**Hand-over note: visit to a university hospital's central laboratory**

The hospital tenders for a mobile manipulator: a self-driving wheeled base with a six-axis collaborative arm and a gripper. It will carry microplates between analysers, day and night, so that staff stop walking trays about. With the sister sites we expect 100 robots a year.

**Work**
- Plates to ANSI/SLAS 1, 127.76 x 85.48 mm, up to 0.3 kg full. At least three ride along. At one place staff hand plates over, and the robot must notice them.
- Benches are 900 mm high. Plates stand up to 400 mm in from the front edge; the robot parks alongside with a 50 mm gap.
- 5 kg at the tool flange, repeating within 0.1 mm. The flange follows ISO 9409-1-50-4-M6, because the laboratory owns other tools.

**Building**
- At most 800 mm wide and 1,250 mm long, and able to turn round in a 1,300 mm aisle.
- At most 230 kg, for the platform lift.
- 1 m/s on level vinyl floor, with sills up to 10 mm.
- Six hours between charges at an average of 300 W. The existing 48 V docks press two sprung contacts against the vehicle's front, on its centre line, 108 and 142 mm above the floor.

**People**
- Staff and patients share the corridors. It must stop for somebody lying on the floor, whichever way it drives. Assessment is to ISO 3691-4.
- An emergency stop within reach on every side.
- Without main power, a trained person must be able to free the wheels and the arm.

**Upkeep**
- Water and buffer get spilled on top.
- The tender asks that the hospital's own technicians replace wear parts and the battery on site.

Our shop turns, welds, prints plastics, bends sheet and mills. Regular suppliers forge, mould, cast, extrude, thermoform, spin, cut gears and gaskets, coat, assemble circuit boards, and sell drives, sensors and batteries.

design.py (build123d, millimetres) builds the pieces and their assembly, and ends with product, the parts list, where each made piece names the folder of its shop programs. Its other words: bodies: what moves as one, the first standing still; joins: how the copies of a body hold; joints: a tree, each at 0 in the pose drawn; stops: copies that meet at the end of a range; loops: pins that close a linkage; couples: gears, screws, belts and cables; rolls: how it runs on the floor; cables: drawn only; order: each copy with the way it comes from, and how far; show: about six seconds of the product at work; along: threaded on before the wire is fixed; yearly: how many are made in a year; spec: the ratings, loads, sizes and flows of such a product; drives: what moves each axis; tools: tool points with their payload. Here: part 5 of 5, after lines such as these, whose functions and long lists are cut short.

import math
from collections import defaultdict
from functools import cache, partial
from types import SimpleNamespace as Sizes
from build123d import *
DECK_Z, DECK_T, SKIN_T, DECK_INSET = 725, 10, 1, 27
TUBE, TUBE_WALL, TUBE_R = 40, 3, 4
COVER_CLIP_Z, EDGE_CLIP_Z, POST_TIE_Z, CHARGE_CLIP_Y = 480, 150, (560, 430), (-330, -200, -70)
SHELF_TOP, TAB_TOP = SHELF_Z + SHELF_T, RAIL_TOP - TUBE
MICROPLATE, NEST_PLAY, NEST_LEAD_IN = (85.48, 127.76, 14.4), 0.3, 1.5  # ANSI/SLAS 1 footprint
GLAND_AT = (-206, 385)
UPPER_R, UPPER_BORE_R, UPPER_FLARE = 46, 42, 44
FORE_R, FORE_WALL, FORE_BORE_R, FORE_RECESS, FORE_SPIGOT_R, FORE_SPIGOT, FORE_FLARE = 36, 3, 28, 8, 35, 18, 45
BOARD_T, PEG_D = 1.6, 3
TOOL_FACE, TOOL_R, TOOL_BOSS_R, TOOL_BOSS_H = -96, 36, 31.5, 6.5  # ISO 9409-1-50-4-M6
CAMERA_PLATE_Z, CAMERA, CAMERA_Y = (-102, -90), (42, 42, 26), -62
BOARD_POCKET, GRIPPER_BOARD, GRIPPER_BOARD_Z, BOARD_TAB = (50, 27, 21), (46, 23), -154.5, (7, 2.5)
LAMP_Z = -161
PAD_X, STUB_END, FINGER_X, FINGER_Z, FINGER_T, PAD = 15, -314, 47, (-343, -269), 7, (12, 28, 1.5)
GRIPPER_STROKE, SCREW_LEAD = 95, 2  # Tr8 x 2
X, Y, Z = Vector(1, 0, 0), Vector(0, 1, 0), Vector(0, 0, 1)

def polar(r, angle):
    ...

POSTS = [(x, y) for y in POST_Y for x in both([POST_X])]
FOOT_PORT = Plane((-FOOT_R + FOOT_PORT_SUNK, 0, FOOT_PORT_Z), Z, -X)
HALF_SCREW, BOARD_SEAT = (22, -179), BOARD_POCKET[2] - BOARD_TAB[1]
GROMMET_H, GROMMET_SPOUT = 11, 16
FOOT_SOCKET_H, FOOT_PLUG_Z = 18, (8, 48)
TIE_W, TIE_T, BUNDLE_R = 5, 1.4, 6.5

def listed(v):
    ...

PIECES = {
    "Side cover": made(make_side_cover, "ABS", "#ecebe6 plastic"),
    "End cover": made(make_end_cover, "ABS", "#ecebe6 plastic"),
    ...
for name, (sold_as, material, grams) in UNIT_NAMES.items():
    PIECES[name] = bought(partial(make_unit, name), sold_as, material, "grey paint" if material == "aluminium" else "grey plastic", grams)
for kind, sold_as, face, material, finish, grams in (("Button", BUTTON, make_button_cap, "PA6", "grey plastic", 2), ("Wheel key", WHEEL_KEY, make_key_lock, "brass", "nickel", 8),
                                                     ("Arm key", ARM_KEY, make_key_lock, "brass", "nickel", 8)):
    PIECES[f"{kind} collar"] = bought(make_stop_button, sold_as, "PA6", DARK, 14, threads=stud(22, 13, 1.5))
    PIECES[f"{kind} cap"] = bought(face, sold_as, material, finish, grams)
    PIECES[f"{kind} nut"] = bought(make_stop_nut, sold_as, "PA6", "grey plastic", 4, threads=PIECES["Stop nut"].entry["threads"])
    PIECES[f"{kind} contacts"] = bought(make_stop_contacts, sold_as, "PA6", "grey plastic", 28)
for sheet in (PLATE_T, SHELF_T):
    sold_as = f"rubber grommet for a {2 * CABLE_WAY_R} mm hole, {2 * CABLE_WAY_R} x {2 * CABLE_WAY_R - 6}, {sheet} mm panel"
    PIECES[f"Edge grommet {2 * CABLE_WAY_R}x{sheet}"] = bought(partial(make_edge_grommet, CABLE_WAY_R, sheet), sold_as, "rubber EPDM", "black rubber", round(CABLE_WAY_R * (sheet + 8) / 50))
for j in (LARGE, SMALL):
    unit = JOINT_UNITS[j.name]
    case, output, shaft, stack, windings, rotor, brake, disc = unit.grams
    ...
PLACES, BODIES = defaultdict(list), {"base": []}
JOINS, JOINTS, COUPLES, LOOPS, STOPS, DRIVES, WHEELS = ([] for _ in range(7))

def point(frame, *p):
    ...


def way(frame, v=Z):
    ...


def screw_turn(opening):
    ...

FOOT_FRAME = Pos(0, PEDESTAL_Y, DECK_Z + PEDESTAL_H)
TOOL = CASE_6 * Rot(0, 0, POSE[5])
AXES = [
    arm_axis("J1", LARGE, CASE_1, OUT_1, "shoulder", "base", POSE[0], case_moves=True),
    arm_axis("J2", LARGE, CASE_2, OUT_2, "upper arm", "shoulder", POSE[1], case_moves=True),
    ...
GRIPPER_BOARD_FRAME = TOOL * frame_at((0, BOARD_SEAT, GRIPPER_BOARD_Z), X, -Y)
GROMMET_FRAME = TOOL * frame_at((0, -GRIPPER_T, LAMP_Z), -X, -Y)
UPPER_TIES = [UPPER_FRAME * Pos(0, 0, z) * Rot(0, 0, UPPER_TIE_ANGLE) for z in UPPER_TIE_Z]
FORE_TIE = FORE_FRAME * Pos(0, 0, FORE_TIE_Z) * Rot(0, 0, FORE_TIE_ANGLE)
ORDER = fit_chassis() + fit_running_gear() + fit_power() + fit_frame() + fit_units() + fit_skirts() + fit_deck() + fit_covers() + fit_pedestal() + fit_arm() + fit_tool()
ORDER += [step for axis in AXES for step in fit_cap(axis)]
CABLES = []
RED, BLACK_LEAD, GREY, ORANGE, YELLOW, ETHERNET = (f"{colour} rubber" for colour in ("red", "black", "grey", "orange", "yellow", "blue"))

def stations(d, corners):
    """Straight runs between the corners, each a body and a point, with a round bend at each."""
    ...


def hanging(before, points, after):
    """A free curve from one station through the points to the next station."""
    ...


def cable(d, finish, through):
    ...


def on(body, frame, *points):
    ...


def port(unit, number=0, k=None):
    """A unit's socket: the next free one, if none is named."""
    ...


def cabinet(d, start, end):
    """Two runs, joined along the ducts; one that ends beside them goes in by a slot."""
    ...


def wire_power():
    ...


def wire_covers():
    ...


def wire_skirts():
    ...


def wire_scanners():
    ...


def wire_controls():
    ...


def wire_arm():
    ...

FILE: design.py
BRAKE_LEAD_ANGLE, RIBBON_ANGLE, TOOL_LEAD_Y = 270, 225, 18
GRIPPER_PLUGS, GRIPPER_PLUG_H = {"supply": (15.5, 7.3), "motor": (17.5, -7.5), "Hall sensors": (-17.5, 7.5)}, BOARD_T + 8  # on the board; all stand beside the motor
OUTSIDE_D, ARM_CABLE_D = 5, 10
WRIST_LOOPS = [  # where the three outside cables hang, from the tool to the forearm; each begins with a loose turn that J4 to J6 draw on
    [(-148, -154, 1355), (-115, -161, 1329), (-92, -162, 1354), (-116, -149, 1378), (-153, -135, 1345), (-122, -112, 1273), (-87, -89, 1257), (-53, -51, 1276), (-45, -2, 1346), (-48, 38, 1425), (-44, 52, 1478)],
    [(-117, -101, 1398), (-95, -80, 1420), (-109, -68, 1444), (-139, -80, 1430), (-154, -101, 1390), (-155, -118, 1344), (-126, -102, 1280), (-80, -74, 1264), (-38, -23, 1298), (-32, 23, 1365), (-42, 44, 1428), (-39, 54, 1475)],
    [(-120, -96, 1398), (-98, -74, 1420), (-112, -62, 1444), (-142, -74, 1430), (-158, -96, 1390), (-160, -114, 1344), (-133, -104, 1284), (-90, -80, 1262), (-50, -36, 1286), (-42, 12, 1358), (-52, 40, 1430), (-48, 52, 1478)],
]
ELBOW_LOOPS = [  # one loose turn each: 720 from tie to tie, of which J3 takes 610 at its far limit
    [(-56, 177, 1489), (-65, 235, 1545), (-78, 248, 1598), (-80, 207, 1623), (-70, 148, 1593), (-45, 103, 1533), (-60, 126, 1459), (-96, 238, 1475)],
    [(-59, 232, 1503), (-57, 260, 1553), (-40, 254, 1597), (-46, 215, 1623), (-53, 156, 1593), (-54, 126, 1538), (-57, 135, 1457), (-90, 246, 1471)],
    [(-103, 167, 1503), (-59, 247, 1553), (-53, 248, 1586), (-45, 216, 1607), (-22, 141, 1579), (-43, 125, 1540), (-56, 130, 1449), (-89, 214, 1466)],
]
DECK_LOOPS = [
    [(-86, 238, 1190), (-70, 228, 1100), (-108, 240, 992), (-185, 300, 882), (-222, 345, 815)],
    [(-80, 236, 1190), (-62, 226, 1100), (-88, 232, 992), (-112, 290, 900), (-160, 354, 819)],
    [(-84, 231, 1190), (-68, 221, 1100), (-98, 234, 990), (-164, 312, 868), (-200, 362, 810)],
]
COIL_AT = (-258, 385)  # the spare length that J1 and J2 draw on lies on the deck in a turn and a half
COIL = [(27, 280, 30), (27, 215, 8), (27, 150, 4), (27, 90, 4), (28, 30, 4), (30, 335, 4), (34, 280, 4), (34, 215, 4), (34, 150, 4), (34, 90, 16)]  # radius, angle, height
ARM_CABLE_LOOP = [(-170, 315, 1036), (-222, 332, 1004), (-246, 341, 946), (-238, 360, 869), (-218, 382, 800)]


def from_deck(d, at, x, z):
    """From a place in the deck's gland to the post beside it, and down under the ties to that height above the shelf."""
    post = on("base", Pos(*POSTS[3]), *[(x, (TUBE + d) / 2, height) for height in (POST_TIE_Z[0] + 30, SHELF_TOP + z)])
    return on("base", Pos(*GLAND_AT), (*at, DECK_Z + 32), (*at, TAB_TOP - 15)) + post


def wire_outside():
    x, y = GRIPPER_PLUGS["supply"]
    behind = -BOARD_SEAT + 3
    inside = on("tool", GRIPPER_BOARD_FRAME, (x, y, GRIPPER_PLUG_H)) + on("tool", TOOL, (x, behind, GRIPPER_BOARD_Z + y), (0, behind, LAMP_Z)) + on("tool", GROMMET_FRAME, (0, 0, -5.5))
    cable(2, GREY, stations(2, inside))
    plug = lambda y: on("tool", TOOL, *[(-CAMERA[0] / 2 - x, CAMERA_Y + y, CAMERA_PLATE_Z[0] - CAMERA[2] / 2) for x in (12, 16)])
    starts = [on("tool", GROMMET_FRAME, (GROMMET_SPOUT, 0, GROMMET_H / 2), (GROMMET_SPOUT + 14, 0, GROMMET_H / 2)), plug(3), plug(-3)]
    for k, (start, wrist, elbow, deck, unit) in enumerate(zip(starts, WRIST_LOOPS, ELBOW_LOOPS, DECK_LOOPS, ("Arm controller", "Computer", "Control terminal"))):
        u, v = polar(3.2, 120 * k)
        tied = lambda body, frame, r, s: (body, point(frame, r + BUNDLE_R + u, v, 0), way(frame, s * Z))
        fore, high, low = tied("forearm", FORE_TIE, FORE_R, -1), tied("upper arm", UPPER_TIES[1], UPPER_R, -1), tied("upper arm", UPPER_TIES[0], UPPER_R, -1)
        x, y = polar(5.8, 215 + 55 * k)
        first, last = stations(OUTSIDE_D, start), stations(OUTSIDE_D, cabinet(OUTSIDE_D, from_deck(OUTSIDE_D, (x, y), 6 * k - 2, 28 + 6 * k), port(unit)))
        share = lambda points, *bodies: [(bodies[i * len(bodies) // len(points)], p) for i, p in enumerate(points)]
        through = first + hanging(first[-1], share(wrist, "tool", "wrist 2", "wrist 1", "forearm"), fore) + [fore] + hanging(fore, share(elbow, *["forearm"] * 3, "upper arm"), high) + [high, low]
        coil = [("base", (COIL_AT[0] + u, COIL_AT[1] + v, DECK_Z + z + k * (OUTSIDE_D + 0.5))) for (u, v), z in ((polar(r, angle), z) for r, angle, z in COIL)]
        rise = [("base", (GLAND_AT[0] + x - 20, GLAND_AT[1] + y + 4, DECK_Z + 58 + 4 * k))]
        cable(OUTSIDE_D, BLACK_LEAD, through + hanging(low, share(deck, "upper arm", "shoulder", "base") + coil + rise, last[0]) + last)
    first = stations(ARM_CABLE_D, on("base", FOOT_FRAME * FOOT_PORT.location, (0, 0, FOOT_PLUG_Z[1]), (0, 0, FOOT_PLUG_Z[1] + 6)))
    last = stations(ARM_CABLE_D, cabinet(ARM_CABLE_D, from_deck(ARM_CABLE_D, polar(3, 90), -11, 10), port("Arm controller")))
    cable(ARM_CABLE_D, BLACK_LEAD, first + hanging(first[-1], [("base", p) for p in ARM_CABLE_LOOP], last[0]) + last)


wire_power()
wire_controls()
wire_covers()
wire_skirts()
wire_scanners()
wire_arm()
wire_outside()


AS_DRAWN, AT_STATION = (0, 0, 0, 0, 0, 0), (0, -40, 45, 0, 0, 0)
OVER_TRAY, AT_TRAY = (-9.4, -35.8, -3.9, -14.2, -38, -27.6), (-9.4, -52, -3.9, -30.5, -38, -27.6)
OVER_NEST, AT_NEST = (20.7, -40.4, 4.7, -10.2, -38, -57.7), (20.7, -54.3, 4.5, -24.3, -38, -57.7)
ON_PLATE = MICROPLATE[0] + 1.5 - 2 * (FINGER_X - PAD[2] - PAD_X)


def arm_at(angles, opening):
    return {axis.name: angle for axis, angle in zip(AXES, angles)} | {"gripper": screw_turn(opening)}


@cache
def shape_of(piece):
    return PIECES[piece].shape()


def placed(piece):
    return [place * shape_of(piece) for place in PLACES[piece]]


if __name__ == "__main__":
    assembly = Compound(children=[
        *placed("Side cover"),  # Side cover
        *placed("End cover"),  # End cover
        *placed("Tail cover"),  # Tail cover
        *placed("Side skirt"),  # Side skirt
        *placed("End skirt"),  # End skirt
        *placed("Tail skirt"),  # Tail skirt
        *placed("Side cover rib"),  # Side cover rib
        *placed("End cover rib"),  # End cover rib
        *placed("Side skirt rib"),  # Side skirt rib
        *placed("End skirt rib"),  # End skirt rib
        *placed("Skirt stay"),  # Skirt stay
        *placed("Diffuser"),  # Diffuser
        *placed("Light board"),  # Light board
        *placed("Deck"),  # Deck
        *placed("Deck skin"),  # Deck skin
        *placed("Nest"),  # Nest
        *placed("Black nest"),  # Black nest
        *placed("Tray"),  # Tray
        *placed("Riser"),  # Riser
        *placed("Pedestal foot"),  # Pedestal foot
        *placed("Pedestal tube"),  # Pedestal tube
        *placed("Pedestal head"),  # Pedestal head
        *placed("Chassis plate"),  # Chassis plate
        *placed("Bay"),  # Bay
        *placed("Bulkhead"),  # Bulkhead
        *placed("Hold down"),  # Hold down
        *placed("Castor post"),  # Castor post
        *placed("Rear castor pad"),  # Rear castor pad
        *placed("Front castor pad"),  # Front castor pad
        *placed("Door lug"),  # Door lug
        *placed("Bay door"),  # Bay door
        *placed("Charge plate"),  # Charge plate
        *placed("Charge block"),  # Charge block
        *placed("Charge contact"),  # Charge contact
        *placed("Rocker"),  # Rocker
        *placed("Shaft block"),  # Shaft block
        *placed("Cross shaft"),  # Cross shaft
        *placed("Wheel centre"),  # Wheel centre
        *placed("Post foot"),  # Post foot
        *placed("Post"),  # Post
        *placed("Shelf"),  # Shelf
        *placed("Long rail"),  # Long rail
        *placed("Cross rail"),  # Cross rail
        *placed("Cover tab"),  # Cover tab
        *placed("Cover lug"),  # Cover lug
        *placed("Isolator bracket"),  # Isolator bracket
        *placed("Arm foot"),  # Arm foot
        *placed("Upper arm"),  # Upper arm
        *placed("Elbow"),  # Elbow
        *placed("Forearm"),  # Forearm
        *placed("Large housing"),  # Large housing
        *placed("Small housing"),  # Small housing
        *placed("Large cap"),  # Large cap
        *placed("Small cap"),  # Small cap
        *placed("Large gasket"),  # Large gasket
        *placed("Small gasket"),  # Small gasket
        *placed("Large band"),  # Large band
        *placed("Small band"),  # Small band
        *placed("Large output flange"),  # Large output flange
        *placed("Small output flange"),  # Small output flange
        *placed("Large cable tube"),  # Large cable tube
        *placed("Small cable tube"),  # Small cable tube
        *placed("Large rotor shaft"),  # Large rotor shaft
        *placed("Small rotor shaft"),  # Small rotor shaft
        *placed("Large motor carrier"),  # Large motor carrier
        *placed("Small motor carrier"),  # Small motor carrier
        *placed("Large control board"),  # Large control board
        *placed("Small control board"),  # Small control board
        *placed("Large power board"),  # Large power board
        *placed("Small power board"),  # Small power board
        *placed("Tool flange"),  # Tool flange
        *placed("Tool board"),  # Tool board
        *placed("Camera plate"),  # Camera plate
        *placed("Coupling"),  # Coupling
        *placed("Gripper half"),  # Gripper half
        *placed("Outer link"),  # Outer link
        *placed("Inner link"),  # Inner link
        *placed("Fingertip"),  # Fingertip
        *placed("Finger"),  # Finger
        *placed("Finger pad"),  # Finger pad
        *placed("Drive nut"),  # Drive nut
        *placed("Gripper board"),  # Gripper board
        *placed("Wheel drive"),  # Wheel drive
        *placed("Wheel drive output"),  # Wheel drive output
        *placed("Tyre"),  # Tyre
        *placed("Castor plate"),  # Castor plate
        *placed("Castor fork"),  # Castor fork
        *placed("Castor wheel"),  # Castor wheel
        *placed("Rocker bush"),  # Rocker bush
        *placed("End washer"),  # End washer
        *placed("Buffer"),  # Buffer
        *placed("Rivet nut"),  # Rivet nut
        *placed("Large washer"),  # Large washer
        *placed("Battery"),  # Battery
        *placed("Battery socket"),  # Battery socket
        *placed("Float bush"),  # Float bush
        *placed("Float sleeve"),  # Float sleeve
        *placed("Slide strip"),  # Slide strip
        *placed("Cable lug"),  # Cable lug
        *placed("Safety edge"),  # Safety edge
        *placed("Deck seal"),  # Deck seal
        *placed("Isolator"),  # Isolator
        *placed("Scanner"),  # Scanner
        *placed("Fan"),  # Fan
        *placed("Stop button"),  # Stop button
        *placed("Stop head"),  # Stop head
        *placed("Stop nut"),  # Stop nut
        *placed("Stop contacts"),  # Stop contacts
        *placed("Duct"),  # Duct
        *placed("Duct lid"),  # Duct lid
        *placed("P-clip"),  # P-clip
        *placed("Lead clip"),  # Lead clip
        *placed("Lead plug"),  # Lead plug
        *placed("Post tie"),  # Post tie
        *placed("Plate sensor"),  # Plate sensor
        *placed("Microplate"),  # Microplate
        *placed("Deck gland"),  # Deck gland
        *placed("Foot socket"),  # Foot socket
        *placed("Foot plug"),  # Foot plug
        *placed("Tool socket"),  # Tool socket
        *placed("Camera"),  # Camera
        *placed("Gripper motor"),  # Gripper motor
        *placed("Gripper screw"),  # Gripper screw
        *placed("Thrust shaft ring"),  # Thrust shaft ring
        *placed("Thrust seat ring"),  # Thrust seat ring
        *placed("Lamp lens"),  # Lamp lens
        *placed("Grommet"),  # Grommet
        *placed("Upper arm tie"),  # Upper arm tie
        *placed("Forearm tie"),  # Forearm tie
        *placed("Arm controller"),  # Arm controller
        *placed("Computer"),  # Computer
        *placed("Converter"),  # Converter
        *placed("Power manager"),  # Power manager
        *placed("Fuse holder"),  # Fuse holder
        *placed("Contactor"),  # Contactor
        *placed("Power terminal"),  # Power terminal
        *placed("Drive terminal"),  # Drive terminal
        *placed("Precharge unit"),  # Precharge unit
        *placed("Wheel driver"),  # Wheel driver
        *placed("Safety controller"),  # Safety controller
        *placed("Network switch"),  # Network switch
        *placed("Control terminal"),  # Control terminal
        *placed("Standby battery"),  # Standby battery
        *placed("Release relay"),  # Release relay
        *placed("Speaker"),  # Speaker
        *placed("Button collar"),  # Button collar
        *placed("Button cap"),  # Button cap
        *placed("Button nut"),  # Button nut
        *placed("Button contacts"),  # Button contacts
        *placed("Wheel key collar"),  # Wheel key collar
        *placed("Wheel key cap"),  # Wheel key cap
        *placed("Wheel key nut"),  # Wheel key nut
        *placed("Wheel key contacts"),  # Wheel key contacts
        *placed("Arm key collar"),  # Arm key collar
        *placed("Arm key cap"),  # Arm key cap
        *placed("Arm key nut"),  # Arm key nut
        *placed("Arm key contacts"),  # Arm key contacts
        *placed("Edge grommet 72x6"),  # Edge grommet 72x6
        *placed("Edge grommet 72x4"),  # Edge grommet 72x4
        *placed("Large reducer"),  # Large reducer
        *placed("Large reducer output"),  # Large reducer output
        *placed("Large wave generator"),  # Large wave generator
        *placed("Large stator"),  # Large stator
        *placed("Large windings"),  # Large windings
        *placed("Large rotor"),  # Large rotor
        *placed("Large bearing inner ring"),  # Large bearing inner ring
        *placed("Large bearing outer ring"),  # Large bearing outer ring
        *placed("Large wave washer"),  # Large wave washer
        *placed("Large brake"),  # Large brake
        *placed("Large brake disc"),  # Large brake disc
        *placed("Large motor encoder ring"),  # Large motor encoder ring
        *placed("Large output encoder ring"),  # Large output encoder ring
        *placed("Large support bush"),  # Large support bush
        *placed("Large lead bush"),  # Large lead bush
        *placed("Large seam seal"),  # Large seam seal
        *placed("Small reducer"),  # Small reducer
        *placed("Small reducer output"),  # Small reducer output
        *placed("Small wave generator"),  # Small wave generator
        *placed("Small stator"),  # Small stator
        *placed("Small windings"),  # Small windings
        *placed("Small rotor"),  # Small rotor
        *placed("Small bearing inner ring"),  # Small bearing inner ring
        *placed("Small bearing outer ring"),  # Small bearing outer ring
        *placed("Small wave washer"),  # Small wave washer
        *placed("Small brake"),  # Small brake
        *placed("Small brake disc"),  # Small brake disc
        *placed("Small motor encoder ring"),  # Small motor encoder ring
        *placed("Small output encoder ring"),  # Small output encoder ring
        *placed("Small support bush"),  # Small support bush
        *placed("Small lead bush"),  # Small lead bush
        *placed("Small seam seal"),  # Small seam seal
        *placed("Cap screw M4x8"),  # Cap screw M4x8
        *placed("Cap screw M5x16"),  # Cap screw M5x16
        *placed("Cap screw M4x16"),  # Cap screw M4x16
        *placed("Set screw M6x12"),  # Set screw M6x12
        *placed("Cap screw M8x12"),  # Cap screw M8x12
        *placed("Cap screw M8x40"),  # Cap screw M8x40
        *placed("Button head screw M8x20"),  # Button head screw M8x20
        *placed("Cap screw M6x25"),  # Cap screw M6x25
        *placed("Cap screw M6x20"),  # Cap screw M6x20
        *placed("Cap screw M5x10"),  # Cap screw M5x10
        *placed("Cap screw M4x50"),  # Cap screw M4x50
        *placed("Nut M4"),  # Nut M4
        *placed("Countersunk screw M4x10"),  # Countersunk screw M4x10
        *placed("Countersunk screw M3x10"),  # Countersunk screw M3x10
        *placed("Cap screw M5x12"),  # Cap screw M5x12
        *placed("Cap screw M5x8"),  # Cap screw M5x8
        *placed("Cap screw M6x16"),  # Cap screw M6x16
        *placed("Cap screw M4x6"),  # Cap screw M4x6
        *placed("Cap screw M4x30"),  # Cap screw M4x30
        *placed("Cap screw M3x8"),  # Cap screw M3x8
        *placed("Pin 6x20"),  # Pin 6x20
        *placed("Countersunk screw M6x25"),  # Countersunk screw M6x25
        *placed("Countersunk screw M4x20"),  # Countersunk screw M4x20
        *placed("Countersunk screw M4x12"),  # Countersunk screw M4x12
        *placed("Countersunk screw M4x60"),  # Countersunk screw M4x60
        *placed("Button head screw M4x12"),  # Button head screw M4x12
        *placed("Countersunk screw M6x35"),  # Countersunk screw M6x35
        *placed("Cap screw M8x25"),  # Cap screw M8x25
        *placed("Cap screw M8x20"),  # Cap screw M8x20
        *placed("Pin 3x8"),  # Pin 3x8
        *placed("Cap screw M4x12"),  # Cap screw M4x12
        *placed("Cap screw M3x10"),  # Cap screw M3x10
        *placed("Set screw M3x3"),  # Set screw M3x3
        *placed("Standoff M3x25"),  # Standoff M3x25
        *placed("Standoff M3x8"),  # Standoff M3x8
        *placed("Standoff M3x6"),  # Standoff M3x6
        *placed("Countersunk screw M4x8"),  # Countersunk screw M4x8
        *placed("Cap screw M3x12"),  # Cap screw M3x12
        *placed("Standoff M3x20"),  # Standoff M3x20
        *placed("Cap screw M3x6"),  # Cap screw M3x6
        *placed("Cap screw M6x30"),  # Cap screw M6x30
        *placed("Pin 4x30"),  # Pin 4x30
        *placed("Cap screw M2.5x5"),  # Cap screw M2.5x5
        *placed("Pin 4x20"),  # Pin 4x20
        *placed("Pin 3x20"),  # Pin 3x20
        *placed("Countersunk screw M3x12"),  # Countersunk screw M3x12

        *placed("Cap screw M3x25"),  # Cap screw M3x25
        *placed("Cap screw M4x20"),  # Cap screw M4x20
    ])

product = {
    "name": "Laboratory mobile manipulator",
    "yearly": 100,
    "pieces": {name: piece.entry if "bought" in piece.entry else {"folder": name.lower().replace(" ", "_"), **piece.entry} for name, piece in PIECES.items()},
    "bodies": BODIES,
    "joins": JOINS,
    "joints": JOINTS,
    "couples": COUPLES,
    "loops": LOOPS,
    "stops": STOPS,
    "drives": DRIVES,
    "tools": [{"on": "Tool flange-1", "at": listed(point(TOOL, 0, 0, TOOL_FACE)), "payload_kg": 5}],
    "rolls": {"along": [0, -1, 0], "wheels": WHEELS},
    # 48 V rail: battery (40 Ah) > blind-mate socket > 50 A fuse > isolator > power terminal > two contactors in series > drive terminal, whose three 20 A fuses feed
    #   the arm controller (7 A, 20 A peak) and the wheel drivers (12 A each) by 2.5 mm2. The precharge unit bridges the second contactor until the drives' capacitors are full.
    #   Lugs on the charge contacts lead to the socket's charge pins, which the battery keeps dead until the dock is there; its data lead goes to the computer.
    #   Each wheel driver feeds its motor and brake by the orange cable and reads the encoder by the grey one.
    #   The arm's 10 mm cable plugs into the foot; from there a red and a black core (48 V) and a grey lead (bus and 24 V) run from power board to power board, J1 to J6, and on
    #   to the tool board. The cores have 2.5 mm2 and XT30 plugs as far as J3, and behind its 8 A fuse 0.75 mm2 and Micro-Fit plugs.
    #   In a joint the power board drives the motor by three orange cores (J1 to J3: 13 A, 18 A peak, 1.5 mm2; wrist: 3 A, 6 A peak, 0.5 mm2). By the ribbon it feeds the control
    #   board, which reads both encoder rings and holds the 24 V brake off (red lead): at half duty from 48 V behind a 1 A fuse, or, when that is cut, from the grey lead's 24 V.
    # 24 V rail: power terminal (10 A fuse) > power manager > converter (15 A) > control terminal > computer, safety controller (and through it the four scanners),
    #   network switch, four lights, two fans, camera, standby battery, and the logic of the wheel drivers and of the arm controller,
    #   whose tool port (3 A) feeds and commands the gripper's board by the outside cable. That board drives the gripper's motor (0.8 A, 1.9 A peak) and reads its Hall sensors.
    #   A cable that carries a supply has both its cores.
    # On and off: one press of the button and the power manager holds itself on. The next asks the computer, by the grey lead between them, to shut down; the manager lets go
    #   when the computer has halted, or after 60 s.
    # Data (blue): the four scanners send their scans through the switch to the computer, which finds its place and the dock by them; safety controller and arm controller are on
    #   the same switch, and one port is free for service. Battery, wheel drivers (CAN) and camera have their own leads to the computer.
    #   The tray sensor's three-core lead ends at the computer's digital input, which feeds it with 24 V and reads it.
    # Stop circuit (yellow): four scanners, two safety edges, four stop buttons, the reset button, both release relays and the contactors' mirror contacts > safety controller >
    #   wheel drivers, arm controller, contactors' coils and precharge. Scanners and edges bring a controlled stop (2 m/s2, for which the tyres need a friction of 0.36, or 0.43 backward)
    #   and then safe torque off; the drivers' safe speed picks the scanners' fields and holds the base to 0.3 m/s backward. A low scanner guards each way of travel. Its field is
    #   muted only for the last 300 mm to a dock or bench, at 0.08 m/s: there the edge stops the base within 9 mm (3 to close, 4 to react, 2 to brake) of the 15 that it stands out.
    #   The stop buttons open the contactors too, and only the reset button closes them. Without power all brakes close.
    # Brake release: the standby battery feeds two relays; while either is keyed on, the safety controller keeps the contactors open. The wheels' key works the first, which frees
    #   only the wheels. The arm's key picks one joint, and the second relay frees it only while the button beside that key is held; the joint's own board then pulses its brake,
    #   so that by its encoder it turns no faster than 10 degrees a second.
    # Harness: on the shelf every lead runs in the two ducts, below it in clips, and down from the deck on a post. Each cover and skirt has its own plug behind a loose turn.
    "cables": CABLES,
    "order": ORDER,
    "show": [
        {"move": {"roll": 400, **arm_at(AS_DRAWN, GRIPPER_STROKE)}, "seconds": 1.1},
        {"move": arm_at(AT_STATION, GRIPPER_STROKE), "seconds": 0.8},
        {"move": arm_at(OVER_TRAY, GRIPPER_STROKE), "seconds": 0.9},
        {"move": arm_at(AT_TRAY, GRIPPER_STROKE), "seconds": 0.6},
        {"move": arm_at(AT_TRAY, ON_PLATE), "seconds": 0.8},
        {"move": arm_at(OVER_TRAY, ON_PLATE), "seconds": 0.6},
        {"move": arm_at(OVER_NEST, ON_PLATE), "seconds": 0.8},
        {"move": arm_at(AT_NEST, ON_PLATE), "seconds": 0.6},
        {"move": arm_at(AT_NEST, 2 * PAD_X + 20), "seconds": 0.4},
    ],
    "spec": {"grams": 180000, "volts": 48, "watts": 300, "run_hours": 6, "mates": [["Tool flange-1", "PCD 50"]]},
}
